Hello,

We sell and service farm machinery, and the spraying contractors among our customers keep asking for a crop-spraying drone that we can stand behind. Please design one for us. We expect to sell about 100 a year.

It has to carry 22 litres and cover a track at least 6 m wide. A full load must be out within eight minutes, and one set of batteries must keep it in the air at least that long. Take-off mass may not exceed 65 kg. If a motor stops with full tanks, the drone must stay up and land. It flies its pattern by itself, holds its height over the crop and notices obstacles ahead and behind. It lands at up to 0.5 m/s on wet stubble, sometimes still full.

One person must be able to pack it without tools for a trailer space 1.6 m square and 750 mm high. Between loads the batteries are changed by hand.

Our customers already own packs and chargers, so please use those packs: 12 cells, 44.4 V, 16 Ah, 4.3 kg, in a hard case of 156 x 210 x 81.5 mm, with a plug rated at 250 A. The spray tips should be the keyed 80 degree flat fans that we keep on the shelf, 0.4 l/min at 3 bar.

It will work in dust, rain and drifting chemicals, and it gets hosed down every evening.

We can pay 12,000 euros apiece without packs. From your other work I gather that you have machining, sheet metal, welding and printing in house, and suppliers for castings, composites, rubber, moulded and formed plastics, springs and electronics, so I leave the means to you.

Kind regards

---

## What 65 kg and a dead motor ask for

At the 65 kg limit the drone weighs 638 N. If one of eight rotors stops, the other seven have to balance lift, tilt and spin. Shared out for that, the four nearest the gap carry most, 113 N each. I size each rotor for 150 N.

My mass estimate is 32.1 kg with two packs. Two tank loads of 11.35 kg bring it to 54.8 kg, or 67 N a rotor in hover.

The other load cases are:
- **Root of an arm:** two rotors at full thrust, 300 N.
- **Landing:** I allow 480 N a leg, 3.6 times its standing load.

## Getting eight rotors past the tanks

| Choice | Taken | Weighed against it | Why that loses |
|---|---|---|---|
| Rotors | eight | six with the same motors | one out forces its opposite to idle and leaves four at 159 N each, over 150 |
| Arms | four on the diagonals, each forked | eight straight from the centre | those at 67.5° would run through the tanks |
| Tanks | two, fore and aft | one in the middle | it takes the place of packs and power board and lengthens the heaviest leads |
| Packs | two in parallel | one | full throttle draws 480 A through a 250 A plug |
| Spray | rods under the four side rotors | a separate boom | it needs its own supports and its own fold |
| Frame plates | 2 mm aluminium | carbon laminate | saves about 0.6 kg, which the 65 kg limit doesn't need by estimate, at a higher price |

The forks stand 530 mm from the centre. Branches of 625 mm leave them at 41.5° to either side, which puts the motors on an octagon 2,160 mm across. Neighbours are 826 mm apart, so 762 mm propellers clear by 64 mm.

## Thrust from direct drive

A 762 mm disc has 0.456 m². Hover at 67 N takes 519 W ideally, or 720 W at an assumed efficiency of 0.72. At 2,800 rpm that is 2.5 N m, against 3 N m rated. At 150 N and 4,200 rpm the torque is 5.5 N m, the motor's peak. A frameless 100 rpm/V motor needs no gearbox for this. It then draws about 60 A, within its 80 A controller but all that the arm plug is rated for. It also takes 42 V before losses, so whether sagging packs of 44.4 V nominal allow it has to be worked out; 113 N needs only 36.5 V.

Two sealed 6901 bearings sit in one bore of the pod, under a lip that takes the lift. The blades swing on the hub, so they fold for transport and straighten as they spin.

## An elbow that one hand can lock

At the elbow's joint face, 150 N at 569 mm gives 85 N m. The hinge alone can't hold this: its spring presses with 4 kN on a lining of 7 mm radius, so it tips at 28 N m.

The hinge therefore only guides. The knuckle butts on a threaded spout, and a union nut with a 48 x 3 mm square thread draws the two together. Five turns by hand free it. Four M5 screws hold the spout on the fork with 17 kN, which keeps that face shut up to about 125 N m. With the nut off, about 12 N m of hinge friction keeps a branch where it is put.

One branch of each fork folds 102°, until its pod rests on the next root arm. The other folds 72° and lies outside the one that comes from the next fork.

## Arm roots and centre frame

At the clamp's edge the root tube sees 300 N x 0.711 m = 213 N m. An eight-sided tube, 45 mm across flats with a 2 mm wall, has 3,100 mm³, so the stress is 69 MPa. 6063-T6 yields at about 170. The flats also keep the fork from turning.

Split clamps hold the tubes between two plates 56 mm apart. Dowels carry the shear above what the bolts hold by friction.

The tanks hang by their belts on the top plate. Their screws pass slots that point to each tank's axis, because moulding shrinkage moves the inserts along that line.

The skids are 22 x 2 mm tube. At the mount, 480 N at 158 mm gives 76 N m, and over 577 mm³ that is 132 MPa.

## Emptying both tanks evenly

Eight tips at 0.4 l/min put out 3.2 l/min, so 22 litres take 6.9 minutes. One 5 l/min pump would do for flow, but one tank could then empty first. A full tank against an empty one tilts the drone with 11.35 kg x 9.81 x 0.2 m = 22 N m. So each tank has its own valve, filter, pump and flowmeter, and feeds the front and rear rods on one side.

## How the pieces are made

At 100 drones a year, injection moulds pay only for small pieces that come in hundreds.

| Pieces | Material | Process |
|---|---|---|
| Frame plates, side walls, bridge, hub plates | aluminium 6061-T6 | laser-cut; dowel holes drilled in a jig |
| Tray | aluminium 5052-H32 | laser-cut, rails bent up |
| Forks, hinge shoes, root clamps, leg mounts, pods, clamp caps, hubs, nose blocks | aluminium 6061-T6 | milled |
| Spouts, collars, bells, pod covers, rod sockets | aluminium 6061-T6 | turned, then milled or drilled |
| Knuckles | aluminium 7075-T6 | turned, milled |
| Spacers, posts, bearing sleeves, rods, masts | aluminium 6061-T6 | turned |
| Shafts, bushes | stainless steel 303 | turned |
| Root tubes | aluminium 6063-T6 | sawn from extrusion, drilled |
| Skids | aluminium 6061-T6 | bent soft, aged, drilled |
| Tanks | HDPE | rotomoulded; blind bosses take the inserts |
| Tank necks, caps, sumps | HDPE | turned |
| Canopies, centre cover | ASA | vacuum-formed, with draft |
| Grilles | ASA | routed from sheet |
| Shoulders; tank feet | ASA; PA6 | injection-moulded |
| Bay wall | PA12 | powder-printed, painted |
| Battery stop | acetal | sawn |
| Frame gaskets | foam | laser-cut |
| Cap gaskets | EPDM rubber | laser-cut |
| Foot sleeves | foam | cut from tube |
| Power board | FR4 | etched, soldered, varnished |

Frameless motors, controllers, blades, carbon branch tubes, bearings, pumps, filters, nozzles, radars, cameras and avionics are bought.

## Leads, hoses and wash-down

Power board and flight controller share one gasketed room, and leads leave it through split seals and grommets. Arm leads run inside the tubes. A braided sleeve covers them at the elbow, and a coil in the branch gives the slack for folding. Clear hose runs under the arms in tie loops.

## Building and servicing it

1. The bottom plate takes spacers, bay wall, clamps and root arms. The top plate closes it, and the corner bolts go down through it into the leg mounts.
2. Skids, tray and tanks follow. The 190 x 130 mm power board goes in through a 200 x 136 mm hatch and comes out the same way.
3. Controller, covers and branches go on last.

The packs slide in from the sides against a centre stop, and a strap holds each one.

## Check against the brief

- **22 litres:** met, two tanks of about 11.4.
- **Load out in eight minutes:** met at 3 bar, 6.9 minutes.
- **Eight minutes in the air:** to be tested. 80 % of 32 Ah at an estimated 175 A gives 8.8 minutes at a constant 54.8 kg, or about 7.9 at 59 kg, and spraying lightens the drone.
- **6 m track:** to be tested. The rods stand 2 m apart, and the downwash must spread the rest.
- **65 kg:** not shown. The estimate is 54.8 kg, but milled forks and pods and aluminium plates may bring it to about 59, so the pieces' masses must be summed from the model.
- **One motor out:** met in thrust, 113 N of 150 at 65 kg. That takes about 4.1 N m, over the motors' 3 N m rating, so the drone must land soon. Control and heat are to be tested.
- **Flying its pattern:** to be tested. The flight controller steers by two satellite receivers.
- **Height and obstacles:** radars look down, ahead and behind. To be tested.
- **Landing at 0.5 m/s:** to be tested. The skids are unbraced and not meant for a drop. A leg's true load at 0.5 m/s, with stubble dragging sideways, must first be calculated and held against the tube's yield of about 240 MPa.
- **Trailer space:** met, 1.42 m square folded and 665 mm high.
- **Packing and pack change without tools:** pack change is met, by hook-and-loop straps and pull-out plugs. Packing isn't shown until the nuts have their catch and one person has loaded the drone, 24 to 28 kg without packs.
- **Customers' packs and tips:** met only for the packs' nominal case size: a pack 81.5 mm high has 82 mm between its glide strips. The packs' largest size, their plug's type and the tips' key must be asked of the buyer. At full throttle each pack's plug carries 240 A of its 250 if the packs share evenly, and each arm plug its full 60 A. Sharing and heat are to be tested. A pack that takes more than 52 % of 480 A overloads its plug, so the power board has a shunt of 0.1 milliohm in each pack's minus path, and the flight controller holds the rotors back before either passes 250 A. At that current a shunt gives off 6.3 W of the 10 W it is rated for. The less evenly the packs share, the more thrust that costs.
- **Hosing, dust and chemicals:** to be tested.
- **100 a year:** not shown. The processes need little tooling, but 50 milled pieces a drone make 5,000 a year, and their machine hours are still to be added up.
- **12,000 euros:** not costed, and must be before release. Aluminium plates, formed covers and few injection moulds serve it.

These weak spots stay open, and the last bars flight until each nut has its catch:
- The dowels have play in the plates, so above hover load an arm may settle by about 2 mm at the motors. They need a closer fit if this slip wears the holes.
- The root tube and its clamp seat are both 45 mm nominal, so the seat must be widened for tubes at the large end of the extrusion's tolerance.
- Only 1.8 mm of plate is left between a tank slot and the tank's window. Its strength needs a sum, or the slot a place further out.
- The union nut is only hand tight, so the elbow's faces may part slightly under thrust. What torque keeps them shut is still to be calculated. Wear of its thread and flange is to be tested. If the nut works loose, hover alone puts 67 N x 0.569 m = 38 N m on a hinge that tips at 28, so each nut needs a catch, worked by hand, that keeps it from turning back. That need is missed. The nut comes tight at no fixed angle, and wear moves it on. A pawl in its 16 flutes could let it back by up to 22.5°, or 0.19 mm along its thread, which is enough to slacken the joint. Still to be worked out are teeth fine enough to keep the joint closed, and a pawl that holds them through vibration and dirt and swings clear for folding. The model below doesn't have this catch, and it can't be released for flight without it.

design.py (build123d, millimetres) builds the pieces and their assembly, and ends with product, the parts list, where each made piece names the folder of its shop programs. Its other words: bodies: what moves as one, the first standing still; joins: how the copies of a body hold; joints: a tree, each at 0 in the pose drawn; stops: copies that meet at the end of a range; cables: drawn only; order: each copy with the way it comes from, and how far; show: about six seconds of the product at work; carries: the load of its use; yearly: how many are made in a year; spec: the ratings, loads, sizes and flows of such a product; drives: what moves each axis; tools: tool points with their payload; balances: it walks, flies, swims or balances. Part 1 of 4:

FILE: design.py
"""Eight-rotor crop spraying drone with two 11.4 litre tanks and folding, forked arms. The nose points to -y."""

import math
from functools import cache

from build123d import *


# ---------------------------------------------------------------- layout
ARM_Z = 460                                 # height of the arm axes
ROOT_ANGLES = (45, 135, 225, 315)
FORK_R = 530                                # centre to fork
BRANCH_ANGLE = 41.5                         # each branch, off its root arm
BRANCH_L = 625                              # fork to motor: a regular octagon of 2160
PROP_ANGLES = (100, 38, 135, 35, 102, 8, 41, 103)
SIDE_ARMS = (0, 3, 4, 7)                    # the branches that carry a drop rod

# ---------------------------------------------------------------- metric threads and screws
PITCH = {3: 0.5, 4: 0.7, 5: 0.8, 6: 1, 8: 1.25, 12: 1.75}
CORE = {3: 2.5, 4: 3.3, 5: 4.2, 6: 5, 8: 6.8, 12: 10.2}
CLEAR = {3: 3.4, 4: 4.5, 5: 5.5}
CAP_HEADS = {3: (5.5, 2.5), 4: (7, 3), 5: (8.5, 4)}                                   # head, key
BUTTON_HEADS = {3: (5.7, 1.65, 2), 4: (7.6, 2.2, 2.5), 5: (9.5, 2.75, 3), 6: (10.5, 3.3, 4)}  # head, height, key
LOCK_NUTS = {4: (7, 3.2, 5), 5: (8, 4.7, 6.2), 8: (13, 6.8, 9.2)}                     # flats, hexagon, height
LEAD_IN, DRAFT = 0.5, 1

# ---------------------------------------------------------------- centre frame
PLATE_T, PLATE_GAP = 2, 56
FLOOR_Z, CEILING_Z = ARM_Z - PLATE_GAP / 2, ARM_Z + PLATE_GAP / 2
BELLY_Z, DECK_Z = FLOOR_Z - PLATE_T, CEILING_Z + PLATE_T
PLATE_EDGE = [(192, 138, 10), (231, 177, 4), (177, 231, 4), (157, 231, 6), (78, 319.5, 8)]  # one quarter
HATCH = (200, 136)                          # the power board lifts out through it
BRIDGE_SIZE, BRIDGE_SPOTS = (74, 166), [(0, 76), (0, -76)]
SPACER_D, SPACER_THREAD = 7, 10
COVER_SPOTS = [(sx * 156, y) for sx in (1, -1) for y in (-85, 0, 85)] + [(x, sy * 102) for sy in (1, -1) for x in (-78, 0, 78)]
WALL_X, WALL_L, WALL_TAB, WALL_TAB_Y = 187, 260, 30, 80
WALL_VENT, WALL_VENT_PITCH = (26, 6), 42
GROMMET_HOLE, LEAD_D = 14, 11               # for a 4 AWG battery lead
LEAD_WAYS, SERVICE_WAY = [(166, 113), (177, 128)], (168, -118)  # through the bottom plate, clear of the batteries' way out
BAY_PLAN, BAY_WALL, BAY_RIM = (130, 95, 40, 40), 2, 8  # the sealed room of the power board: half sizes and corner cuts
FOAM_T, FOAM_ROOM = 3, 2                    # its gaskets, free and squeezed
SEAL_SIZE, SEAL_Z = (40, 24), 467           # a cable entry in each of its corners
SEAL_WAYS = [*[(side * x, 6, d) for side in (-1, 1) for x, d in ((15, 4.5), (8.5, 4.5), (2.5, 2))], *[(5 * k, -6, 2.5 if k else 3.5) for k in range(-3, 4)]]  # across, up, diameter
NOSE_Y, NOSE_T, NOSE_W, NOSE_TOP_W, NOSE_SCREW_X = 320, 10, 168, 150, 52
NOSE_WINDOW, NOSE_RELIEF = (56, 38), (120, 28)

# ---------------------------------------------------------------- root arms, measured along the diagonal
ROOT_AF, ROOT_WALL, ROOT_CORNER = 45, 2, 8
ROOT_FROM, ROOT_TO = 227, 500
SEAT_CORNER, BOND_GAP = 7.2, 0.15
CLAMP_FROM, CLAMP_TO, CLAMP_W, CLAMP_SLIT = 231, 287, 68, 0.8
CLAMP_BOLT_X, CLAMP_BOLT_Y = (243, 278), 28.5
CLAMP_WAIST = 25.5
DOWEL_D, DOWEL_L, DOWEL_X = 5, 6, (240, 278)  # carry the shear between each clamp and its plate
DOWEL_HOLE = DOWEL_D + 0.1                  # in the plates: both dowels of a clamp go in, and both bear before the bolts do
CRUSH_D = 6
ROOT_SCREW_X = 256                          # pins the tube and holds the fairing; the four corner bolts clamp
SHOULDER_BASE = [(142, 176), (176, 142), (194, 142), (229, 177), (177, 229), (142, 194)]
SHOULDER_PEAK, SHOULDER_TOP, SHOULDER_H, SHOULDER_SKIRT, SHOULDER_WALL, SHOULDER_FLOOR = (160, 160), 0.3, 64, 7, 1.8, 2
ROOT_BUSH = (4.3, 7, SHOULDER_FLOOR, 9.5, SHOULDER_FLOOR + 1)  # bore, body and its length, flange, whole length

# ---------------------------------------------------------------- fork and elbows, along a branch from the fork's centre
FORK_H, FORK_BACK = 52, -75
FORK_SCREW_X = (-66, -42)
FORK_FACE, FORK_FACE_W, LUG_BACK, LUG_Y = 40, 25, -9, 52
FORK_SHANK_END, MAST_THREAD = -22, 12
FORK_BAND_X, FORK_BAND_W, FORK_RIB_H = (-60, -36), 12, 1  # sunk bands leave a rib round the shank at each bolt
FORK_HOLLOW = (18, 35)                      # lightens the wedge between the branches: diameter and place
FORK_WAY_D, FORK_WAY_END, FORK_ROOM, FORK_ROOM_END = 26, -10, 40, -10  # cable ways
PIN_U, PIN_V, PIN_HOLE = 28, 30, 5.1
PIN_HEAD = (10, -23)                        # counterbore: diameter and floor
TONGUE_T, TONGUE_IN, EYE_R, EYE_U = 14, 13, 8, 38
LINING_D, LINING_T, SLOT_PLAY = 14, 1, 0.2  # a friction washer on each flank of the tongue
SLOT_LOW, SLOT_HIGH, SLOT_FROM, SLOT_FLOOR = -TONGUE_T / 2 - LINING_T, TONGUE_T / 2 + LINING_T + SLOT_PLAY, 4, 19
SHOE_SIZE, SHOE_PLAY, SHOE_TOP = (14, 12, 3.5), 0.15, FORK_H / 2 + 0.5  # slides in the upper lug
DISC_D, DISC_T, DISC_H = 11, 1.2, 1.35      # DIN 6796 M5, pressed from 1.55 high to 4 kN
SPOUT_FROM, SPOUT_BORE = 37, 22
SPOUT_PCD, SPOUT_ANGLES, SPOUT_HEAD = 34, (30, 150, 210, 330), (9, 5.5)  # four M5 screws and their counterbores
JOINT_U = 56                                # where spout and knuckle butt
COLLAR_THREAD, COLLAR_CORE, COLLAR_PITCH, COLLAR_TURNS = 48, 45.4, 3, 5  # a square thread, and the turns that free the elbow
THREAD_GAP, THREAD_PLAY, THREAD_START = 1.6, 0.2, 41
COLLAR_FROM, COLLAR_L, COLLAR_D, COLLAR_NOSE = 42, 62, 53, (14, 47, 5)  # the nose's length, and the diameter and length of its lip
COLLAR_FLUTES, FLUTE_D, FLUTE_DEPTH, FLUTE_FROM = 16, 10, 0.7, 52
KNUCKLE_D, KNUCKLE_NECK, KNUCKLE_L, KNUCKLE_LAP = 45, 44.6, 24, 44
KNUCKLE_BORE, KNUCKLE_WAY, KNUCKLE_WEB = 33, 22, 4
CORD_D, COLLAR_RING, COLLAR_GROOVE = 2, 42, (75, 77.65)  # the greased O-ring, squeezed a tenth, that drags on the collar; it doesn't replace the catch that is still missing
HOME_MARK, COLLAR_MARK_U, FORK_MARK_U = (2.5, 0.5), 47, 36  # two dimples that line up when the collar is home
TUBE_PIN, TUBE_PIN_U = (3, 6), 112          # clocks the tube on the knuckle
TUBE_D, TUBE_BORE = 40, 37
TUBE_FROM = JOINT_U + KNUCKLE_L

# ---------------------------------------------------------------- motor pod, from the motor's axis at the height of the tube's
POD_D, POD_H = 90, 23
SADDLE_FROM, TUBE_END, SADDLE_R, SADDLE_W, SADDLE_FLANGE = -94, -49, 22.5, 60, 7
PINCH_SPOTS = [(x, sy * 26) for x in (-87, -74) for sy in (1, -1)]
PINCH_SLIT, CAP_END = 0.6, -46
LOCK_X = -80                                # a screw in the saddle enters the tube and sets the motor upright
SCALLOP_D, SCALLOP_DEPTH, SCALLOP_X = 15, 2, (-80.5, -66)  # beside the bosses of the pinch screws
BAY_D, BAY_W, BAY_H = 82, 54, 20            # room for the speed controller
CHANNEL_X, CHANNEL_L, CHANNEL_W, CHANNEL_H = -37, 50, 19, 15
NICHE_X, NICHE_L = 28, 26                   # lightens the far side
DRIVER_SIZE = (35, 70, 16)                  # the speed controller
PHASE_HOLE, PHASE_SPOTS = 5.5, [(31, -6), (36, 0), (31, 6)]
REGISTER_D, REGISTER_H = 85, 1.5
COVER_PCD, COVER_ANGLES = 70, (25, -25, 155, -155)
COVER_H, COVER_RIM, COVER_FLAT, COVER_WALL, COVER_BOSS = 13, 5, 77, 2.5, (24, 5)
COVER_CONE = (40, 3)                        # spreads a knock on the drop rod
COVER_SLEEVE_D, COVER_SEAT = 5, 1
TOWER_D, TOWER_TOP, TOWER_STEP = 32, 48.5, 38
SHAFT_D, BEARING_D, BEARING_W = 12, 24, 6   # 6901
BEARING_SEAT, BEARING_TOP = BEARING_D + 0.01, 47  # one H7 bore for both, up to a lip that takes the lift
CLIP_Z, CLIP_GROOVE, CLIP_T = BAY_H + 4, (25.2, 1.3), 1.2  # circlip DIN 472, 24 x 1.2
BEARING_Z = (CLIP_Z + CLIP_GROOVE[1], BEARING_TOP - BEARING_W)
STATOR_D, STATOR_Z, STATOR_H, STATOR_SLOTS, POLES = 81, 26, 20, 36, 40
BELL_D, RING_BORE, RING_Z, BELL_Z, BELL_TOP = 89, 85, 24, 49, 55
BELL_VENTS, BELL_VENT_D, BELL_VENT_Z = 18, 3, 51  # in the rim: the top is closed against rain
BELL_ROOM, BELL_ROOF, BELL_PAD_D = 82.5, 2.2, 42  # the skirt stands outside the air gap
SHAFT_HEAD, BELL_BORE = (16, 2), 13
HUB_SPOTS = [(sx * 9, sy * 13.5) for sx in (1, -1) for sy in (1, -1)]
HUB_D, HUB_T, HUB_BLOCK, HUB_BLOCK_H, HUB_BLOCK_R = 42, 7, (40, 18), 5, 2
PIVOT_X, BLADE_ROOT_R, BLADE_ROOT_T, HUB_END_R, HUB_PLATE_T = 35, 11, 8, 13, 3
BLADE_BORE, BLADE_PLAY, WASHER_T, TRUNNION_FILLET = 13, 0.2, 1, 1
BLADE_RING, BLADE_GROOVE = 17, (2.5, 1.4)   # the O-ring that presses each blade between its washers
TRUNNION_D, TRUNNION_H = BLADE_BORE - BLADE_PLAY, BLADE_PLAY + BLADE_ROOT_T + 2 * WASHER_T
BLADE_Z = BELL_TOP + HUB_T + BLADE_PLAY + WASHER_T
HUB_PLATE_Z = BELL_TOP + HUB_T + TRUNNION_H
BLADE_FROM, BLADE_STEP = 16, 30
BLADE_ROWS = [(20, 7, 0, 0, 0), (38, 7, 15, 4, 1), (56, 6.5, 19, 10, 2), (60, 6, 17, 11, 3), (57, 5, 14, 9, 4), (53, 4.5, 12, 8, 5),
              (48, 4, 11, 6, 7), (43, 3.5, 10, 5, 9), (38, 3, 9, 4, 11), (33, 2.6, 8, 3, 13), (28, 2.3, 8, 3, 16), (18, 1.8, 8, 4, 19)]
AEROFOIL = [(0.5, 0), (0.38, 0.35), (0.1, 0.5), (-0.2, 0.36), (-0.5, 0)]
LAMP_X, LAMP_SIZE, LENS_SIZE, LENS_PITCH = -36, (18, 42, 17), (6, 1.5), 8

# ---------------------------------------------------------------- drop rods, below the tube's axis
SOCKET_TOP, SOCKET_END, SOCKET_D, SOCKET_LAP = -COVER_H - COVER_BOSS[1], -62, 20, 20
STUD_D, STUD_L, STUD_THREAD_L, SOCKET_BORE, WAY_D = 8, 19, 14, 7, 8
PORT_X, PORT_Z, PORT_TILT, PORT_SEAT = -8.5, -54, 25, 11
ROD_D, ROD_BORE, ROD_END, ROD_THREAD_L = 16, 13, -200, 12
ROD_GASKET_T, ROD_GASKET_ROOM = 1.5, 1.2
ROD_PIN, ROD_PIN_X = (2, 8), 7              # clocks the socket on the pod cover
NOZZLE_Z, NOZZLE_SPLAY, NOZZLE_REACH = -234, 32, 35
NOZZLE_THREAD, TIP_D, TIP_KEY = 18, 14.8, (11, 8, 3)  # the tip passes the cap's thread, and its oval key sits in the body
FAN_SKEW = 10                               # each fan lies across the track, turned so far that it passes its twin
TIE_U, ROOT_TIE_X, TIE_W, TIE_DROP = 340, 380, 5, 6
HOSE_D, SUCTION_D, BARB_D = 8, 12, 9

# ---------------------------------------------------------------- landing gear
SKID_D, SKID_WALL, SKID_BEND = 22, 2, 44
SLEEVE_D, SLEEVE_BORE, SLEEVE_L, SLEEVE_FROM = 50, SKID_D - 0.6, 185, 105
LEG_IN, LEG_X, LEG_Y, LEG_Z = 123, 195, 190, 408
SKID_X, SKID_Y, SKID_Z = 314, 375, SLEEVE_D / 2
SKID_PATH = [(LEG_IN, -LEG_Y, LEG_Z), (LEG_X, -LEG_Y, LEG_Z), (SKID_X, -SKID_Y, SKID_Z),
             (SKID_X, SKID_Y, SKID_Z), (LEG_X, LEG_Y, LEG_Z), (LEG_IN, LEG_Y, LEG_Z)]
MOUNT_T, MOUNT_L, MOUNT_W, MOUNT_H, MOUNT_BEVEL, LEG_BOLT_X = 8, 33, 32, 43, 2, 139
MOUNT_BORE, MOUNT_SLIT = SKID_D + 0.1, 3    # a slip fit on drawn tube to EN 754-7
LEG_BOLT_DROPS = (0, 14.5)                  # one bolt pins the skid; one below it draws the slit boss shut

# ---------------------------------------------------------------- tanks, about their own upright axis
TANK_Y, TANK_WALL, TANK_Z = 200, 3, 270
TANK_LOW = (120, 82, 36, 30)                # half width, half depth, corner cut across and along
TANK_HIGH = (140, 86, 40, 30)               # the belt that rests on the deck
TANK_TOP = (84, 66, 28, 21)
BELT_TOP, SHOULDER_Z = 552, 582
NECK_D, NECK_PITCH, NECK_Z, NECK_TOP, NECK_BORE, MOUTH_D = 80, 3, 630, 658, 66, 72  # the thread and bores
FLARE = [(63, SHOULDER_Z - 8), (63, 596), (50, 609), (42, 621)]
SUMP_D, SUMP_Z, FUNNEL_D, FUNNEL_Z = 47, 245, 88, 266
TANK_SCREW_X, TANK_SCREW_Y = 127.5, 45
TANK_SLOT_L = 7.5                           # in the top plate, for the scatter of the moulding's shrinkage
OUTLET_HOLE, OUTLET_BORE, OUTLET_Z, OUTLET_FACE, OUTLET_SEAT = 30, 24, 256, 21.5, 17
VALVE_L, VALVE_AXIS, VALVE_PLUG, VALVE_BORE = 31, 18, 17, 5.5
CAP_D, CAP_Z, CAP_TOP, CAP_FLUTES, GASKET_T = 98, 638, 664, 14, 2
VENT_D = 5
FOOT_X, FOOT_Y, FOOT_R, FOOT_H, FOOT_WALL = 62, 38, 34, 35, 3
FOOT_SCREWS = [(19, 2), (2, 19)]
FOOT_HOLE = 5                               # with room for the scatter of the tank's inserts
INSERT_HOLE, INSERT_DEPTH = 6, 11           # blind bosses
INSERT_KNURL, INSERT_L = INSERT_HOLE + 0.08, INSERT_DEPTH - 1.5

# ---------------------------------------------------------------- covers
CANOPY_RIM, CANOPY_WALL, CANOPY_EDGE = -235, 2, 6
CANOPY_THINNING = 0.25                      # roof and underside are drawn thinnest
CANOPY_FRONT = -NOSE_Y - CANOPY_WALL
BROW, CHIN, WING = (74, CANOPY_FRONT, 520), (104, CANOPY_FRONT, 410), (179, -243, 551)
CHEEK_MARK = [(98, 488), (140, 458), (108, 432)]  # corners of the sunk triangle, across and up
GRILLE_T, GRILLE_LOW, GRILLE_HIGH, GRILLE_CROWN = 13, (97, 402), (67, 514), 520
LOUVRE_Z, LOUVRE_H = (419, 467, 484, 501), 11
GRILLE_SPOTS = [(sx * x, z) for x, z in ((77, 446), (68, 476)) for sx in (1, -1)]
CAMERA_Z, CAMERA_SIZE, CAMERA_SCREW_X = 440, (92, 22, 10), 39
GRILLE_INLETS = [(-60, CAMERA_Z + 2), (60, CAMERA_Z + 2)]
GRILLE_BEVEL, GRILLE_BACK, GRILLE_SEAT, CAMERA_SEAT = 2.5, 2, 10, 4
HOOD_SIZE, HOOD_FLANGE, HOOD_H, HOOD_WALL, HOOD_DRAFT = (298, 176), (330, 220), 52, 1.6, 8
COVER_BUSH = (3.2, 5, FOAM_ROOM + HOOD_WALL, 9, FOAM_ROOM + HOOD_WALL + 0.8)

# ---------------------------------------------------------------- battery bay and what hangs under it
TRAY_Z, TRAY_X, POST_X, POST_Y, POST_D = 340, 165, 140, 113, 10
RAIL_X, RAIL_Y, RAIL_H, RAIL_BEND = 125, 106, 12, 2  # the tray's edges are bent up to guide the packs
TRAY_WINDOW, TRAY_WINDOW_AT = (64, 60), (78, 18)
STOP_SIZE, STOP_SCREW_Y = (8, 190, 16), 88  # between the packs
BATTERY_SIZE, MAT_T, STRAP_W, STRAP_T, STRAP_Z = (156, 210, 81.5), 3, 25, 1.5, 354
BATTERY_X, BATTERY_Z = (STOP_SIZE[0] + BATTERY_SIZE[0]) / 2, TRAY_Z + PLATE_T + MAT_T
MAT_SIZE, MAT_Y, TOP_MAT_Y = (150, 12), 92, 40  # glide strips under and over each pack
PLUG_SIZE, PLUG_Y, PLUG_Z, HANDLE_Y = (25, 44, 22), 45, 48, -40
PUMP_X, PUMP_Y, PUMP_Z, PUMP_PORT = 132, -30, 313, 30
PUMP_SCREWS = [(0, -14), (0, 14), (-26, 0)]
METER_L, TEE_L, BARB_L, UNIT_THREAD_L = 36, 12, 16, 9
ELBOW_RISE, ELBOW_REACH, BARB_HEX = 9, 5, 4
FILTER_HEAD, FILTER_L, FILTER_Y, LYING_FILTER = 36, 110, 70, (-63, -68)
FILTER_X, FILTER_Z = PUMP_X - ELBOW_RISE - FILTER_HEAD / 2, TRAY_Z - FILTER_HEAD / 2
RADAR_SIZE, RADAR_Y = (78, 55, 57), 20
SCOUT_SIZE, SCOUT_Y, SCOUT_SCREW_X, SCOUT_POST = (70, 15, 24), 295, 42, 35  # the obstacle radar stands above the grille, behind the canopy's plain brow

# ---------------------------------------------------------------- electronics
BOARD_SIZE, BOARD_T, BOARD_CORNER, BOARD_SCREW, STANDOFF_H = (190, 130), 2.6, 4, (88, 58), 10
BOARD_Z = FLOOR_Z + STANDOFF_H
ARM_PLUG_X, ARM_PLUG_Y, POLE_X = (46, 66), 44, 3.6  # XT60 plugs
TERMINAL_X, TERMINAL_Y, TERMINAL_SIZE, PUMP_SOCKET = 75, (28, 6), (16, 13.5), (88, -42)  # plus and minus of each pack
TERMINAL_PINS, TERMINAL_HOLE = [(2.54 * (x - 2.5), 2.54 * (y - 2.5)) for x in range(6) for y in range(6)], 1.6
LUG_T, LUG_W, LUG_L = 2.5, 13, 24
SHUNT_SIZE, SHUNT_AT = (15, 7.8, 2.6), (56, 6)  # in line with the minus terminal of each pack
LEAD_Z = BOARD_Z + BOARD_T + TERMINAL_SIZE[1] + LUG_T + LEAD_D / 2
LEAD_SOCKETS = dict(zip(("rear radar", "rear camera", "front radar", "front camera", "radio", "altitude radar", "controller", "beacon"),
                        [(sx * x, sy * 56) for x in (12, 28) for sx, sy in ((1, 1), (-1, 1), (-1, -1), (1, -1))]))
CONTROLLER_SIZE, PAD_T = (46, 96, 32), 4
CONTROLLER_Z = DECK_Z + PLATE_T + PAD_T
CONTROLLER_SOCKETS = {  # one keyed socket for each of its 18 leads
    **{f"rotor {2 * c + k + 1}": (sx * 14, sy * (33 + 8 * k)) for c, (sx, sy) in enumerate(((1, 1), (-1, 1), (-1, -1), (1, -1))) for k in (0, 1)},
    "receiver 1": (14, 25), "receiver 2": (-14, -25), "pump 1": (0, -33), "pump 2": (0, 33), "flowmeter 1": (0, -41), "flowmeter 2": (0, 41),
    "supply": (-14, 25), "radio": (14, -25), "buzzer": (0, -25), "USB": (0, 25)}
RADIO_SIZE, RADIO_X = (30, 72, 16), 121
MAST_D, MAST_H, MAST_TOP_D, RECEIVER_D, RECEIVER_H = 22, 22, 34, 62, 14
WHIP_H, WHIP_L, WHIP_HEADING = 36, 135, 140


# ================================================================ helpers
def turn(x, y, angle):
    a = math.radians(angle)
    return x * math.cos(a) - y * math.sin(a), x * math.sin(a) + y * math.cos(a)


def four(x, y):
    return [(x, y), (-x, y), (-x, -y), (x, -y)]


def mirrored(half):
    """An outline that is symmetric about its first axis, from the corners above it."""
    return [*half, *[(x, -y, *r) for x, y, *r in reversed(half) if y]]


def quartered(quarter):
    """An outline that is symmetric about both axes, from the corners of one quarter."""
    return mirrored([*quarter, *[(-x, y, *r) for x, y, *r in reversed(quarter) if x]])


def octagon(half_x, half_y, cut_x, cut_y, *radius):
    return quartered([(half_x, half_y - cut_y, *radius), (half_x - cut_x, half_y, *radius)])


def root_section(flats, radius):
    cut = flats / 2 * (1 - math.tan(math.radians(22.5)))
    return octagon(flats / 2, flats / 2, cut, cut, radius)


def level(z):
    return Plane.XY.offset(z)


def outline(corners, plane=Plane.XY):
    """A closed sketch; a corner with a third number is rounded by it."""
    with BuildSketch() as sketch:
        twice_area = sum(a[0] * b[1] - b[0] * a[1] for a, b in zip(corners, [*corners[1:], corners[0]]))
        Polygon(*[c[:2] for c in (corners if twice_area > 0 else corners[::-1])], align=None)
        for x, y, *radius in corners:
            if radius:
                fillet(sketch.vertices().sort_by_distance((x, y, 0))[0], radius[0])
    return plane * sketch.sketch


def discs(d, spots=((0, 0),), plane=Plane.XY):
    with BuildSketch() as sketch:
        with Locations(*spots):
            Circle(d / 2)
    return plane * sketch.sketch


def pads(w, h, r, spots=((0, 0),), plane=Plane.XY):
    """Rectangles with round corners; slots, where the radius is half the width."""
    with BuildSketch() as sketch:
        with Locations(*spots):
            if r >= min(w, h) / 2:
                SlotOverall(max(w, h), min(w, h), rotation=90 * (h > w))
            else:
                RectangleRounded(w, h, r) if r else Rectangle(w, h)
    return plane * sketch.sketch


def half_section(profile):
    """The sketch of a turned shape, from (diameter, z) corners."""
    return outline([(d / 2, z) for d, z in profile], Plane.XZ)


def cut(sketch, depth):
    extrude(sketch, amount=depth, mode=Mode.SUBTRACT)


def tapped(d, depth, spots, plane):
    """Blind threads into the plane, drilled three pitches deeper."""
    cut(discs(d, spots, plane), -depth)
    cut(discs(CORE[d], spots, plane), -depth - 3 * PITCH[d])


def seat(d, depth, plane):
    """A bore into the plane, with its lead-in."""
    bore = half_section([(0, 0), (d + 2 * LEAD_IN, 0), (d, -LEAD_IN), (d, -depth), (0, -depth)])
    revolve(plane * bore, Axis(plane.origin, plane.z_dir), mode=Mode.SUBTRACT)


def opposite(spots):
    """The spots, and the same turned half round."""
    return [*spots, *[(-x, -y) for x, y in spots]]


def facing(origin, normal, x_dir):
    return Plane(origin, x_dir=x_dir, z_dir=normal)


def underside(z):
    return facing((0, 0, z), (0, 0, -1), (1, 0, 0))


# ================================================================ centre frame
CORNER_BOLT_SPOTS = [turn(x, sy * CLAMP_BOLT_Y, a) for a in ROOT_ANGLES for x in CLAMP_BOLT_X for sy in (1, -1)]
ROOT_SCREW_SPOTS = [turn(ROOT_SCREW_X, 0, a) for a in ROOT_ANGLES]
DOWEL_SPOTS = [turn(x, 0, a) for a in ROOT_ANGLES for x in DOWEL_X]
GROMMET_SPOTS = opposite([*LEAD_WAYS, SERVICE_WAY])
SPACER_SPOTS = COVER_SPOTS + BRIDGE_SPOTS
NOSE_SPOTS = four(NOSE_SCREW_X, NOSE_Y - NOSE_T / 2 - 1)
TANK_SCREW_SPOTS = [(x, sy * TANK_Y + y) for sy in (-1, 1) for x, y in four(TANK_SCREW_X, TANK_SCREW_Y)]
SCOUT_SPOTS = four(SCOUT_SCREW_X, SCOUT_Y)
TOP_HOLES = {CLEAR[4]: CORNER_BOLT_SPOTS + ROOT_SCREW_SPOTS + SCOUT_SPOTS, CLEAR[3]: SPACER_SPOTS + NOSE_SPOTS}
BOTTOM_HOLES = {CLEAR[4]: CORNER_BOLT_SPOTS + ROOT_SCREW_SPOTS + four(POST_X, POST_Y), CLEAR[3]: SPACER_SPOTS + NOSE_SPOTS + four(*BOARD_SCREW), 8: TANK_SCREW_SPOTS}


def plate_sketch(holes):
    window = octagon(TANK_LOW[0] + 2, TANK_LOW[1] + 2, *TANK_LOW[2:], 8)
    with BuildSketch() as sketch:
        add(outline(quartered(PLATE_EDGE)))
        for end in (-1, 1):
            add(outline(window, Plane((0, end * TANK_Y, 0))), mode=Mode.SUBTRACT)
        add(pads(PLATE_T + 0.2, WALL_TAB + PLATE_T + 0.4, PLATE_T, four(WALL_X, WALL_TAB_Y)), mode=Mode.SUBTRACT)
        add(discs(DOWEL_HOLE, DOWEL_SPOTS), mode=Mode.SUBTRACT)
        for d, spots in holes.items():
            add(discs(d, spots), mode=Mode.SUBTRACT)
    return sketch.sketch


def make_top_plate():
    """The slots for a tank's screws point to its axis, so that a tank which has shrunk more or less still sits centred."""
    with BuildPart() as plate:
        extrude(plate_sketch(TOP_HOLES), amount=PLATE_T)
        cut(pads(*HATCH, 8), PLATE_T)
        with BuildSketch() as slots:
            with Locations((0, -TANK_Y), (0, TANK_Y)):
                with Locations(*[Pos(x, y) * Rot(0, 0, math.degrees(math.atan2(y, x))) for x, y in four(TANK_SCREW_X, TANK_SCREW_Y)]):
                    SlotOverall(TANK_SLOT_L, CLEAR[4])
        cut(slots.sketch, PLATE_T)
    return plate.part


def make_bridge():
    """Carries the flight controller across the hatch."""
    with BuildPart() as bridge:
        extrude(pads(*BRIDGE_SIZE, 12), amount=PLATE_T)
        cut(discs(CLEAR[3], BRIDGE_SPOTS), PLATE_T)
    return bridge.part


def make_bottom_plate():
    with BuildPart() as plate:
        extrude(plate_sketch(BOTTOM_HOLES), amount=PLATE_T)
        cut(discs(GROMMET_HOLE, GROMMET_SPOTS), PLATE_T)
    return plate.part


WALL_RELIEFS = [spot for side in (1, -1) for spot in four(WALL_TAB_Y + side * (WALL_TAB / 2 + 1.6), PLATE_GAP / 2 - 0.1)]


def make_side_wall():
    with BuildPart() as wall:
        extrude(pads(WALL_L, PLATE_GAP - 0.2, 2), amount=PLATE_T)
        extrude(pads(WALL_TAB, PLATE_GAP + 2 * PLATE_T, 0, [(-WALL_TAB_Y, 0), (WALL_TAB_Y, 0)]), amount=PLATE_T)
        cut(discs(3.2, WALL_RELIEFS), PLATE_T)
        cut(pads(*WALL_VENT, 3, [(k * WALL_VENT_PITCH, y) for k in range(-2, 3) for y in (-8, 8)]), PLATE_T)
    return wall.part


BAY_FLOOR, BAY_TOP = FLOOR_Z + FOAM_ROOM, CEILING_Z - FOAM_ROOM
SEALS = [Pos(x, y, SEAL_Z) * Rot(0, 0, a) * Location(Plane.YZ) for (x, y), a in zip(four(BAY_PLAN[0] - BAY_PLAN[2] / 2, BAY_PLAN[1] - BAY_PLAN[3] / 2), ROOT_ANGLES)]
LEAD_ENTRIES = [Rot(0, 0, a) * Pos(BAY_PLAN[0], y, LEAD_Z) * Rot(0, -90, 0) for a in (0, 180) for y in TERMINAL_Y]


def bay_plan(inset, z):
    x, y, cut_x, cut_y = BAY_PLAN
    less = inset * (2 - math.sqrt(2))
    return outline(octagon(x - inset, y - inset, cut_x - less, cut_y - less, 10 - inset), level(z))


def make_bay_wall():
    """Closes the room between the plates round the power board. Two ears slip over the bridge's spacers, and a gasket lies on each rim."""
    with BuildPart() as wall:
        extrude(bay_plan(0, BAY_FLOOR), amount=BAY_TOP - BAY_FLOOR)
        cut(bay_plan(BAY_RIM, BAY_FLOOR), BAY_TOP - BAY_FLOOR)
        cut(bay_plan(BAY_WALL, BAY_FLOOR + BAY_WALL), BAY_TOP - BAY_FLOOR - 2 * BAY_WALL)
        extrude(pads(SPACER_D + 6, 24, 4, opposite([(0, BAY_PLAN[1] - 13)]), level(BAY_FLOOR)), amount=2 * BAY_WALL)
        cut(discs(SPACER_D + 0.4, BRIDGE_SPOTS, level(BAY_FLOOR)), 2 * BAY_WALL)
        for place in SEALS:
            cut(pads(*SEAL_SIZE, 4, plane=Plane(place)), -BAY_WALL)
        for place in LEAD_ENTRIES:
            cut(discs(GROMMET_HOLE, plane=Plane(place)), BAY_WALL)
    return wall.part


def make_bay_gasket():
    with BuildPart() as gasket:
        extrude(bay_plan(0, 0), amount=FOAM_T)
        cut(bay_plan(BAY_RIM, 0), FOAM_T)
    return gasket.part


def make_cable_seal():
    """Snaps into a window of the bay's wall. It is slit to each way, so that plugs pass the window and only leads pass the rubber; the slits are left out"""
    w, h = SEAL_SIZE
    with BuildPart() as seal:
        extrude(pads(w + 4, h + 4, 6), amount=2)
        extrude(pads(w, h, 4), amount=-BAY_WALL)
        extrude(pads(w + 1.2, h + 1.2, 4.6, plane=level(-BAY_WALL)), amount=-1.5)
        for x, y, d in SEAL_WAYS:
            extrude(discs(d, [(x, y)]), amount=2 * BAY_WALL, both=True, mode=Mode.SUBTRACT)
    return seal.part


def make_seal_plug():
    with BuildPart() as plug:
        revolve(half_section([(0, -7), (2.7, -7), (2.7, 0), (4, 0), (4, 1.5), (0, 1.5)]), Axis.Z)
    return plug.part


def pillar(d, length, thread):
    with BuildPart() as post:
        revolve(half_section([(0, 0), (d - 0.6, 0), (d, 0.3), (d, length - 0.3), (d - 0.6, length), (0, length)]), Axis.Z)
        for end in (level(length), underside(0)):
            tapped(thread, SPACER_THREAD, [(0, 0)], end)
    return post.part


POST_L = BELLY_Z - TRAY_Z - PLATE_T


def make_spacer():
    return pillar(SPACER_D, PLATE_GAP, 3)


def make_tray_post():
    return pillar(POST_D, POST_L, 4)


CAMERA_SPOTS = [(-CAMERA_SCREW_X, CAMERA_Z), (CAMERA_SCREW_X, CAMERA_Z)]
NOSE_FACE_SPOTS = [(x, z - ARM_Z) for x, z in GRILLE_SPOTS + CAMERA_SPOTS]
NOSE_EDGE_SPOTS = [(x, NOSE_T / 2 + 1) for x in (-NOSE_SCREW_X, NOSE_SCREW_X)]


def make_nose_block():
    """Lies on its back: z = 0 is the face that carries the canopy."""
    with BuildPart() as block:
        extrude(outline([(sx * w / 2, sy * PLATE_GAP / 2, 3) for (sx, sy), w in zip(four(1, 1), (NOSE_TOP_W, NOSE_TOP_W, NOSE_W, NOSE_W))]), amount=-NOSE_T)
        cut(pads(*NOSE_WINDOW, 7, [(0, -4)]), -NOSE_T)
        cut(pads(*NOSE_RELIEF, 7), -NOSE_T)
        cut(discs(3, NOSE_FACE_SPOTS), -NOSE_T)
        for side in (1, -1):
            tapped(3, 9, NOSE_EDGE_SPOTS, facing((0, side * PLATE_GAP / 2, 0), (0, side, 0), (side, 0, 0)))
    return block.part


CLAMP_SPOTS = [(x, sy * CLAMP_BOLT_Y) for x in CLAMP_BOLT_X for sy in (1, -1)]


def make_root_clamp():
    """One half of the split socket of a root tube."""
    with BuildPart() as clamp:
        extrude(pads(CLAMP_TO - CLAMP_FROM, CLAMP_W, 3, [((CLAMP_FROM + CLAMP_TO) / 2, 0)], level(CLAMP_SLIT / 2)), amount=(PLATE_GAP - CLAMP_SLIT) / 2)
        cut(outline(root_section(ROOT_AF, SEAT_CORNER), Plane.YZ), CLAMP_TO)
        cut(pads(22, 30, 7.5, [(sum(CLAMP_BOLT_X) / 2, sy * (CLAMP_WAIST + 15)) for sy in (1, -1)]), PLATE_GAP)
        cut(discs(CLEAR[4], [*CLAMP_SPOTS, (ROOT_SCREW_X, 0)]), PLATE_GAP)
        cut(discs(DOWEL_D - 0.02, [(x, 0) for x in DOWEL_X]), PLATE_GAP)
    return clamp.part


def make_root_tube():
    with BuildPart() as tube:
        start = Plane.YZ.offset(ROOT_FROM)
        extrude(outline(root_section(ROOT_AF, ROOT_CORNER), start), amount=ROOT_TO - ROOT_FROM)
        cut(outline(root_section(ROOT_AF - 2 * ROOT_WALL, ROOT_CORNER - ROOT_WALL), start), ROOT_TO - ROOT_FROM)
        extrude(discs(CLEAR[4], [(ROOT_SCREW_X, 0)]), amount=ROOT_AF, both=True, mode=Mode.SUBTRACT)
        extrude(discs(CRUSH_D + 0.1, [(FORK_R + x, 0) for x in FORK_SCREW_X], Plane.XZ), amount=ROOT_AF, both=True, mode=Mode.SUBTRACT)
    return tube.part


def shoulder_body(inset):
    px, py = SHOULDER_PEAK
    with BuildPart() as body:
        for size, z, draft in ((1, 0, 0), (1, SHOULDER_SKIRT - inset / 3, 0.15), (SHOULDER_TOP, SHOULDER_H - inset, 0.3)):
            with BuildSketch(level(z)):
                add(outline([(px + (x - px) * size, py + (y - py) * size) for x, y in SHOULDER_BASE]))
                if inset + draft:
                    offset(amount=-inset - draft, kind=Kind.INTERSECTION)
        loft(ruled=True)
    return body.part


def shoulder_well(inset):
    """The way down to the screw, with its draft."""
    with BuildPart() as well:
        extrude(discs(10 + 2 * inset, ROOT_SCREW_SPOTS[:1], level(SHOULDER_FLOOR * (not inset))), amount=SHOULDER_H, taper=-DRAFT)
    return well.part


def shoulder_hollow():
    return shoulder_body(SHOULDER_WALL) - shoulder_well(SHOULDER_WALL)


def make_shoulder():
    """The sloping fairing over the bolts of one corner."""
    with BuildPart() as shoulder:
        add(shoulder_body(0))
        add([shoulder_hollow(), shoulder_well(0)], mode=Mode.SUBTRACT)
        cut(discs(7.2, ROOT_SCREW_SPOTS[:1]), SHOULDER_FLOOR)
    return shoulder.part


def bush_profile(bore, d, under, flange_d, length):
    return [(bore, 0), (d, 0), (d, under), (flange_d, under), (flange_d, length), (bore, length)]


def make_root_bush():
    """Takes the root screw's force through the fairing's floor; its flange holds the fairing down."""
    with BuildPart() as bush:
        revolve(half_section(bush_profile(*ROOT_BUSH)), Axis.Z)
    return bush.part


# ================================================================ landing gear
MOUNT_SPOTS = CORNER_BOLT_SPOTS[:4] + ROOT_SCREW_SPOTS[:1]
MOUNT_EDGE = [(LEG_IN, LEG_Y - MOUNT_W / 2), (152, LEG_Y - MOUNT_W / 2, 8), (188, 139, 5), (228, 177, 5), (177, 228, 5), (155, LEG_Y + MOUNT_W / 2, 8), (LEG_IN, LEG_Y + MOUNT_W / 2)]


def leg_mount(hand):
    """Takes the five bolts of a corner and the end of a skid; z = 0 lies on the bottom plate."""
    axis_z = LEG_Z - BELLY_Z
    with BuildPart() as mount:
        extrude(outline(MOUNT_EDGE), amount=-MOUNT_T)
        extrude(pads(MOUNT_L, MOUNT_W, 0, [(LEG_IN + MOUNT_L / 2, LEG_Y)]), amount=-MOUNT_H)
        chamfer(mount.faces().sort_by(Axis.Z)[0].edges().filter_by(Axis.X), MOUNT_BEVEL)
        seat(MOUNT_BORE, MOUNT_L, facing((LEG_IN + MOUNT_L, LEG_Y, axis_z), (1, 0, 0), (0, 1, 0)))
        cut(pads(MOUNT_L, MOUNT_SLIT, 0, [(LEG_IN + MOUNT_L / 2, LEG_Y)], level(axis_z)), -MOUNT_H)
        cut(discs(4, MOUNT_SPOTS), -MOUNT_T - 5)
        cut(discs(CLEAR[4], [(LEG_BOLT_X, axis_z - drop) for drop in LEG_BOLT_DROPS], Plane.XZ), -2 * LEG_Y)
        if hand < 0:
            mirror(about=Plane.XZ, mode=Mode.REPLACE)
    return mount.part


def make_leg_mount_right():
    return leg_mount(1)


def make_leg_mount_left():
    return leg_mount(-1)


def make_skid():
    with BuildPart() as skid:
        with BuildLine() as path:
            FilletPolyline(*SKID_PATH, radius=SKID_BEND)
        with BuildSketch(Plane(SKID_PATH[0], z_dir=(1, 0, 0))):
            Circle(SKID_D / 2)
            Circle(SKID_D / 2 - SKID_WALL, mode=Mode.SUBTRACT)
        sweep(path=path.line)
        extrude(discs(CLEAR[4], [(LEG_BOLT_X, LEG_Z)], Plane.XZ), amount=SKID_Y, both=True, mode=Mode.SUBTRACT)
    return skid.part


def ring(d, bore, length):
    with BuildPart() as body:
        extrude(discs(d), amount=length)
        cut(discs(bore), length)
    return body.part


def make_foot_sleeve():
    return ring(SLEEVE_D, SLEEVE_BORE, SLEEVE_L)


# ================================================================ fork and elbow
def branch_plane(side, u):
    """Square to a branch, looking outward; its x points to the hinge."""
    return facing((*turn(u, 0, side * BRANCH_ANGLE), 0), (*turn(1, 0, side * BRANCH_ANGLE), 0), (*turn(0, side, side * BRANCH_ANGLE), 0))


PIN_SPOTS = [turn(PIN_U, side * PIN_V, side * BRANCH_ANGLE) for side in (-1, 1)]
SPOUT_SCREW_SPOTS = [turn(SPOUT_PCD / 2, 0, a) for a in SPOUT_ANGLES]  # up and toward the hinge
FORK_MARK_SPOTS = [turn(FORK_MARK_U, 0, side * BRANCH_ANGLE) for side in (-1, 1)]
FORK_BAND = root_section(FORK_H - 2 * FORK_RIB_H, ROOT_CORNER + 4 - FORK_RIB_H)
FOLD_REACH, FOLD_LEAD = math.hypot(BRANCH_L - PIN_U, PIN_V), math.degrees(math.atan2(PIN_V, BRANCH_L - PIN_U))
FOLD = round(math.degrees(math.acos(((POD_D + ROOT_AF) / 2 - FORK_R - PIN_SPOTS[1][0]) / FOLD_REACH)) + FOLD_LEAD - BRANCH_ANGLE, 2)  # until the pod rests on the next root arm


def make_fork():
    lug_v = (LUG_Y - FORK_FACE * math.sin(math.radians(BRANCH_ANGLE))) / math.cos(math.radians(BRANCH_ANGLE))
    plan = [(*turn(FORK_FACE, -FORK_FACE_W, BRANCH_ANGLE), 3), (*turn(FORK_FACE, lug_v, BRANCH_ANGLE), 8), (LUG_BACK, LUG_Y, 6), (LUG_BACK, FORK_H / 2, 7.5), (FORK_BACK, FORK_H / 2)]
    back = facing((FORK_BACK, 0, 0), (-1, 0, 0), (0, 1, 0))
    with BuildPart() as fork:
        extrude(outline(mirrored(plan)), amount=FORK_H / 2, both=True)
        with BuildSketch(back) as corners:
            Rectangle(FORK_H + 2, FORK_H + 2)
            add(outline(root_section(FORK_H, ROOT_CORNER + 4)), mode=Mode.SUBTRACT)
        cut(corners.sketch, FORK_BACK - FORK_SHANK_END)
        with BuildSketch(*[Plane.YZ.offset(x) for x in FORK_BAND_X]):
            Rectangle(FORK_H + 2, FORK_H + 2)
            add(outline(FORK_BAND), mode=Mode.SUBTRACT)
        extrude(amount=FORK_BAND_W, mode=Mode.SUBTRACT)
        cut(outline(root_section(ROOT_AF + 2 * BOND_GAP, SEAT_CORNER), back), FORK_BACK - (ROOT_TO - FORK_R))
        chamfer(fork.faces().sort_by(Axis.X)[0].inner_wires()[0].edges(), LEAD_IN)
        cut(discs(FORK_ROOM, plane=back), FORK_BACK - FORK_ROOM_END)
        for side in (1, -1):
            face = branch_plane(side, FORK_FACE)
            seat(FORK_WAY_D, FORK_FACE - FORK_WAY_END, face)
            cut(pads(60, SLOT_HIGH - SLOT_LOW, 5.5, [(SLOT_FROM + 30, side * SLOT_PLAY / 2)], face), SLOT_FLOOR - FORK_FACE)
            tapped(5, 11, [(v, z) for z, v in SPOUT_SCREW_SPOTS], face)
        for d, spots in ((PIN_HOLE, PIN_SPOTS), (MAST_THREAD, [(0, 0)]), (FORK_HOLLOW[0], [(FORK_HOLLOW[1], 0)])):
            cut(discs(d, spots, level(-FORK_H / 2)), FORK_H)
        cut(pads(*[size + SHOE_PLAY for size in SHOE_SIZE], PIN_SPOTS), FORK_H)
        cut(discs(HOME_MARK[0], FORK_MARK_SPOTS, level(FORK_H / 2)), -HOME_MARK[1])
        cut(discs(PIN_HEAD[0], PIN_SPOTS, level(PIN_HEAD[1])), -FORK_H)
        extrude(discs(CLEAR[4], [(x, 0) for x in FORK_SCREW_X], Plane.XZ), amount=FORK_H, both=True, mode=Mode.SUBTRACT)
    return fork.part


def make_crush_sleeve():
    """Bonded through both walls of the root tube."""
    return ring(CRUSH_D, 4.3, ROOT_AF)


def make_hinge_shoe():
    """The pin's spring presses it on the tongue, and the tongue on the lower lug: 4 kN on two linings give 12 N m, and a folded arm's weight 7 at most."""
    with BuildPart() as shoe:
        extrude(pads(*SHOE_SIZE), amount=SHOE_TOP + SLOT_LOW)
        cut(discs(PIN_HOLE), SHOE_TOP)
    return shoe.part


def make_disc_spring():
    with BuildPart() as spring:
        revolve(half_section([(5.3, DISC_H), (5.3, DISC_H - DISC_T), (DISC_D - 1, 0), (DISC_D, 0), (DISC_D, DISC_T), (6.3, DISC_H)]), Axis.Z)
    return spring.part


def square_thread(inner_d, outer_d, start, turns):
    """Cuts the groove of the elbow's right-hand thread, turn by turn."""
    section = outline([((inner_d + outer_d) / 4 + r, start + z) for r, z in four((outer_d - inner_d) / 4, THREAD_GAP / 2)], Plane.XZ)
    with BuildLine() as path:
        Helix(COLLAR_PITCH, COLLAR_PITCH, COLLAR_CORE / 2, center=(0, 0, start))
    groove = sweep(section, path=path.line, is_frenet=True, mode=Mode.PRIVATE)
    for k in range(turns):
        add(Pos(0, 0, k * COLLAR_PITCH) * groove, mode=Mode.SUBTRACT)


SPOUT_D, SPOUT_CORE, SPOUT_START = COLLAR_THREAD - THREAD_PLAY, COLLAR_CORE - THREAD_PLAY, THREAD_START - 1.5 * COLLAR_PITCH
SPOUT_OUTSIDE = [(SPOUT_D - 3, JOINT_U), (SPOUT_D, JOINT_U - 1.5), (SPOUT_D, FORK_FACE + 1.5), (SPOUT_D - 3, FORK_FACE),
                 (FORK_WAY_D - 0.04, FORK_FACE), (FORK_WAY_D - 0.04, SPOUT_FROM + LEAD_IN), (FORK_WAY_D - 1.04, SPOUT_FROM)]
SPOUT_INSIDE = [(SPOUT_BORE + 2, JOINT_U), (SPOUT_BORE, JOINT_U - 1), (SPOUT_BORE, SPOUT_FROM)]

def make_spout():
    """The fixed half of an elbow, threaded for the collar and slotted for the tongue. Four screws draw it on the fork's face with 17 kN, which keeps that shut up to 125 N m.
    Along z; the hinge lies toward +y."""
    with BuildPart() as spout:
        revolve(half_section(SPOUT_OUTSIDE + SPOUT_INSIDE[::-1]), Axis.Z)
        square_thread(SPOUT_CORE, SPOUT_D + 1, SPOUT_START, COLLAR_TURNS + 2)
        cut(pads(TONGUE_T + 0.4, 30, 0, [(0, 15)]), JOINT_U)
        cut(discs(CLEAR[5], SPOUT_SCREW_SPOTS), JOINT_U)
        cut(discs(SPOUT_HEAD[0], SPOUT_SCREW_SPOTS, level(JOINT_U)), -SPOUT_HEAD[1])
    return spout.part


KNUCKLE_END = TUBE_FROM + KNUCKLE_LAP
KNUCKLE_OUTSIDE = [(TUBE_BORE - 1.2, KNUCKLE_END), (TUBE_BORE - 0.2, KNUCKLE_END - LEAD_IN), (TUBE_BORE - 0.2, TUBE_FROM),
                   (KNUCKLE_D - 0.6, TUBE_FROM), (KNUCKLE_D, TUBE_FROM - 0.3), (KNUCKLE_D, COLLAR_GROOVE[1]), (COLLAR_RING, COLLAR_GROOVE[1]),
                   (COLLAR_RING, COLLAR_GROOVE[0]), (KNUCKLE_D, COLLAR_GROOVE[0]), (KNUCKLE_D, JOINT_U)]
KNUCKLE_INSIDE = [(KNUCKLE_BORE + 2, KNUCKLE_END), (KNUCKLE_BORE, KNUCKLE_END - 1), (KNUCKLE_BORE, JOINT_U + KNUCKLE_WEB), (KNUCKLE_WAY + 2, JOINT_U + KNUCKLE_WEB),
                  (KNUCKLE_WAY, JOINT_U + KNUCKLE_WEB - 1), (KNUCKLE_WAY, JOINT_U + 1), (KNUCKLE_WAY + 2, JOINT_U)]  # every edge that the leads pass is chamfered
TONGUE_EDGE = [(JOINT_U, TONGUE_IN), (JOINT_U, PIN_V - 4), (EYE_U, PIN_V - 4), (EYE_U, PIN_V + EYE_R, EYE_R), (PIN_U - EYE_R, PIN_V + EYE_R, EYE_R), (PIN_U - EYE_R, 22, 8), (PIN_U, TONGUE_IN, 6)]


def make_knuckle():
    """The moving half of an elbow: plug, the shoulder that the collar draws on, and the tongue that reaches back to the pin. Along x."""
    with BuildPart() as knuckle:
        extrude(outline(TONGUE_EDGE), amount=TONGUE_T / 2, both=True)
        revolve(outline([(EYE_U, KNUCKLE_NECK / 2), (JOINT_U, KNUCKLE_NECK / 2), (JOINT_U, KNUCKLE_D), (EYE_U, KNUCKLE_D)]), Axis.X, mode=Mode.SUBTRACT)
        revolve(outline([(u, d / 2) for d, u in KNUCKLE_OUTSIDE + KNUCKLE_INSIDE[::-1]]), Axis.X)
        extrude(discs(PIN_HOLE, [(PIN_U, PIN_V)]), amount=TONGUE_T, both=True, mode=Mode.SUBTRACT)
        extrude(discs(TUBE_PIN[0] + 0.1, [(TUBE_PIN_U, 0)]), amount=TUBE_D, both=True, mode=Mode.SUBTRACT)  # through both walls, for either hand
    return knuckle.part


COLLAR_TO = COLLAR_FROM + COLLAR_L
COLLAR_RELIEF = (COLLAR_THREAD + 0.4, JOINT_U - 2, JOINT_U + 2)   # diameter, from, to
COLLAR_OUTSIDE = [(COLLAR_D - 0.6, COLLAR_FROM), (COLLAR_D, COLLAR_FROM + 0.3), (COLLAR_D, COLLAR_TO - COLLAR_NOSE[0]),
                  (COLLAR_NOSE[1], COLLAR_TO - COLLAR_NOSE[2]), (COLLAR_NOSE[1], COLLAR_TO - LEAD_IN), (COLLAR_NOSE[1] - 2 * LEAD_IN, COLLAR_TO)]
COLLAR_INSIDE = [(COLLAR_RELIEF[0], COLLAR_FROM), (COLLAR_CORE, COLLAR_FROM + 1.5), (COLLAR_CORE, COLLAR_RELIEF[1]), COLLAR_RELIEF[:2], COLLAR_RELIEF[::2],
                 (COLLAR_CORE, COLLAR_RELIEF[2]), (KNUCKLE_D + 0.2, COLLAR_RELIEF[2] + 1), (KNUCKLE_D + 0.2, TUBE_FROM), (TUBE_D + 0.3, TUBE_FROM), (TUBE_D + 0.3, COLLAR_TO)]
FLUTE_R = (COLLAR_D + FLUTE_D) / 2 - FLUTE_DEPTH


def make_collar():
    """A union nut: it screws onto the spout and draws the knuckle against it by its shoulder."""
    with BuildPart() as collar:
        revolve(half_section(COLLAR_OUTSIDE + COLLAR_INSIDE[::-1]), Axis.Z)
        square_thread(COLLAR_CORE - 1, COLLAR_THREAD, THREAD_START, COLLAR_TURNS)
        with BuildSketch(level(FLUTE_FROM)):
            with PolarLocations(FLUTE_R, COLLAR_FLUTES):
                Circle(FLUTE_D / 2)
        extrude(amount=COLLAR_L, mode=Mode.SUBTRACT)
        for side in (1, -1):
            cut(discs(HOME_MARK[0], [(0, COLLAR_MARK_U)], Plane.YZ.offset(side * COLLAR_D / 2)), -side * HOME_MARK[1])
    return collar.part


def make_branch_tube():
    """Along z; its two holes lie in one line, on top."""
    with BuildPart() as tube:
        add(ring(TUBE_D, TUBE_BORE, BRANCH_L + TUBE_END - TUBE_FROM))
        for d, u in ((TUBE_PIN[0] + 0.1, TUBE_PIN_U), (4.1, BRANCH_L + LOCK_X)):
            cut(discs(d, [(0, u - TUBE_FROM)], Plane.YZ), -TUBE_D)
    return tube.part


# ================================================================ motor pod
COVER_SCREW_SPOTS = [turn(COVER_PCD / 2, 0, a) for a in COVER_ANGLES]
SCALLOP_SPOTS = [(x, side * ((SADDLE_W + SCALLOP_D) / 2 - SCALLOP_DEPTH)) for x in SCALLOP_X for side in (1, -1)]


def saddle_section(slit):
    """Half a tube clamp with its two flanges, seen along the tube."""
    with BuildSketch() as sketch:
        Circle(SADDLE_R)
        Rectangle(SADDLE_W, 2 * SADDLE_FLANGE)
        fillet(sketch.vertices().filter_by(lambda v: abs(v.X) < SADDLE_R), 6.5)
        add(pads(2 * SADDLE_W, SADDLE_W, 0, [(0, slit - SADDLE_W / 2)]), mode=Mode.SUBTRACT)
    return Plane.YZ.offset(SADDLE_FROM) * sketch.sketch


def make_pod():
    """Carries the stator and the bearings, houses the speed controller and lies on the tube's end."""
    with BuildPart() as pod:
        with BuildSketch() as plan:
            Circle(POD_D / 2)
            add(pads(-TUBE_END + 1, SADDLE_W, 0, [((TUBE_END - 1) / 2, 0)]))
            fillet(plan.vertices().filter_by(lambda v: TUBE_END < v.X < 0), 7.5)
        extrude(amount=POD_H)
        extrude(saddle_section(0), amount=TUBE_END - 1 - SADDLE_FROM)
        extrude(discs(TOWER_STEP), amount=STATOR_Z)
        extrude(discs(TOWER_D - 0.06), amount=TOWER_TOP)
        chamfer(pod.faces().sort_by(Axis.Z)[-1].edges(), LEAD_IN)
        cut(discs(TUBE_D, plane=Plane.YZ.offset(SADDLE_FROM)), TUBE_END - SADDLE_FROM)
        with BuildSketch() as bay:
            Circle(BAY_D / 2)
            Rectangle(BAY_W, POD_D, mode=Mode.INTERSECT)
            fillet(bay.vertices(), 7.5)
        extrude(amount=BAY_H, mode=Mode.SUBTRACT)
        cut(pads(CHANNEL_L, CHANNEL_W, CHANNEL_W, [(CHANNEL_X, 0)]), CHANNEL_H)
        cut(pads(NICHE_L, CHANNEL_W, CHANNEL_W, [(NICHE_X, 0)]), BAY_H)
        cut(discs(REGISTER_D), REGISTER_H)
        seat(BEARING_SEAT, BEARING_TOP - BAY_H, underside(BAY_H))
        cut(discs(CLIP_GROOVE[0], plane=level(CLIP_Z)), CLIP_GROOVE[1])
        cut(discs(BEARING_D - 3), TOWER_TOP)
        cut(discs(PHASE_HOLE, PHASE_SPOTS), POD_H)
        tapped(3, 11, COVER_SCREW_SPOTS, underside(0))
        cut(discs(CLEAR[3], PINCH_SPOTS), SADDLE_R)
        cut(discs(6.2, PINCH_SPOTS, level(SADDLE_FLANGE)), SADDLE_R)
        cut(discs(SCALLOP_D, SCALLOP_SPOTS), SADDLE_R)
        cut(discs(4, [(LOCK_X, 0)]), SADDLE_R)
    return pod.part


def make_clamp_cap():
    with BuildPart() as cap:
        extrude(saddle_section(PINCH_SLIT), amount=CAP_END - SADDLE_FROM)
        cut(discs(TUBE_D, plane=Plane.YZ.offset(SADDLE_FROM)), TUBE_END - SADDLE_FROM)
        cut(discs(3, PINCH_SPOTS), SADDLE_R)
        cut(discs(SCALLOP_D, SCALLOP_SPOTS), SADDLE_R)
    return cap.part


COVER_FLOOR = COVER_WALL - COVER_H
COVER_OUTSIDE = [(COVER_BOSS[0] - 1, SOCKET_TOP), (COVER_BOSS[0], SOCKET_TOP + 0.5), (COVER_BOSS[0], -COVER_H - COVER_CONE[1]), (COVER_CONE[0], -COVER_H), (COVER_FLAT, -COVER_H),
                 (POD_D, -COVER_RIM), (POD_D, 0), (REGISTER_D - 0.1, 0), (REGISTER_D - 0.1, REGISTER_H - 0.2)]
COVER_INSIDE = [(REGISTER_D - 3, REGISTER_H - 0.2), (REGISTER_D - 3, -COVER_RIM), (COVER_FLAT - 1, COVER_FLOOR), (STUD_D + 0.4, COVER_FLOOR), (STUD_D + 0.4, SOCKET_TOP)]
DRAIN_X = -23


def make_pod_cover():
    with BuildPart() as cover:
        revolve(half_section(COVER_OUTSIDE + COVER_INSIDE), Axis.Z)
        cut(discs(CLEAR[3], COVER_SCREW_SPOTS), -COVER_H)
        cut(discs(COVER_SLEEVE_D + 0.1, COVER_SCREW_SPOTS, level(COVER_FLOOR)), -COVER_SEAT)
        cut(discs(4, [(LAMP_X + 4, 0), (DRAIN_X, 0)]), -COVER_H)
        cut(discs(ROD_PIN[0] + 0.1, [(ROD_PIN_X, 0)]), SOCKET_TOP)
    return cover.part


def make_cover_sleeve():
    return ring(COVER_SLEEVE_D, 3.2, REGISTER_H - COVER_FLOOR + COVER_SEAT)


def make_stator():
    with BuildPart() as stator:
        with BuildSketch():
            Circle(STATOR_D / 2)
            with PolarLocations(STATOR_D / 2, STATOR_SLOTS):
                Rectangle(6, 2, mode=Mode.SUBTRACT)
            with PolarLocations(22, 8):
                Circle(3.5, mode=Mode.SUBTRACT)
            Circle(TOWER_D / 2, mode=Mode.SUBTRACT)
        extrude(amount=STATOR_H)
        revolve(outline([(27, -2, 1.5), (37, -2, 1.5), (37, STATOR_H + 2, 1.5), (27, STATOR_H + 2, 1.5)], Plane.XZ), Axis.Z)  # windings
    return stator.part


def make_magnet_ring():
    with BuildPart() as rotor:
        add(ring(BELL_D, RING_BORE, BELL_Z - RING_Z))
        with BuildSketch(level(STATOR_Z - RING_Z)):
            with PolarLocations(RING_BORE / 2 - 0.5, POLES):
                Rectangle(2, 5.5)
        extrude(amount=STATOR_H)
    return rotor.part


BELL_SKIRT_Z, BELL_CEILING = STATOR_Z + STATOR_H + 0.3, BELL_Z + 1
BELL_OUTSIDE = [(RING_BORE - 1.06, BELL_SKIRT_Z), (RING_BORE - 0.06, BELL_SKIRT_Z + LEAD_IN), (RING_BORE - 0.06, BELL_Z), (BELL_D, BELL_Z), (BELL_D, BELL_TOP - 1.5), (BELL_D - 3, BELL_TOP)]
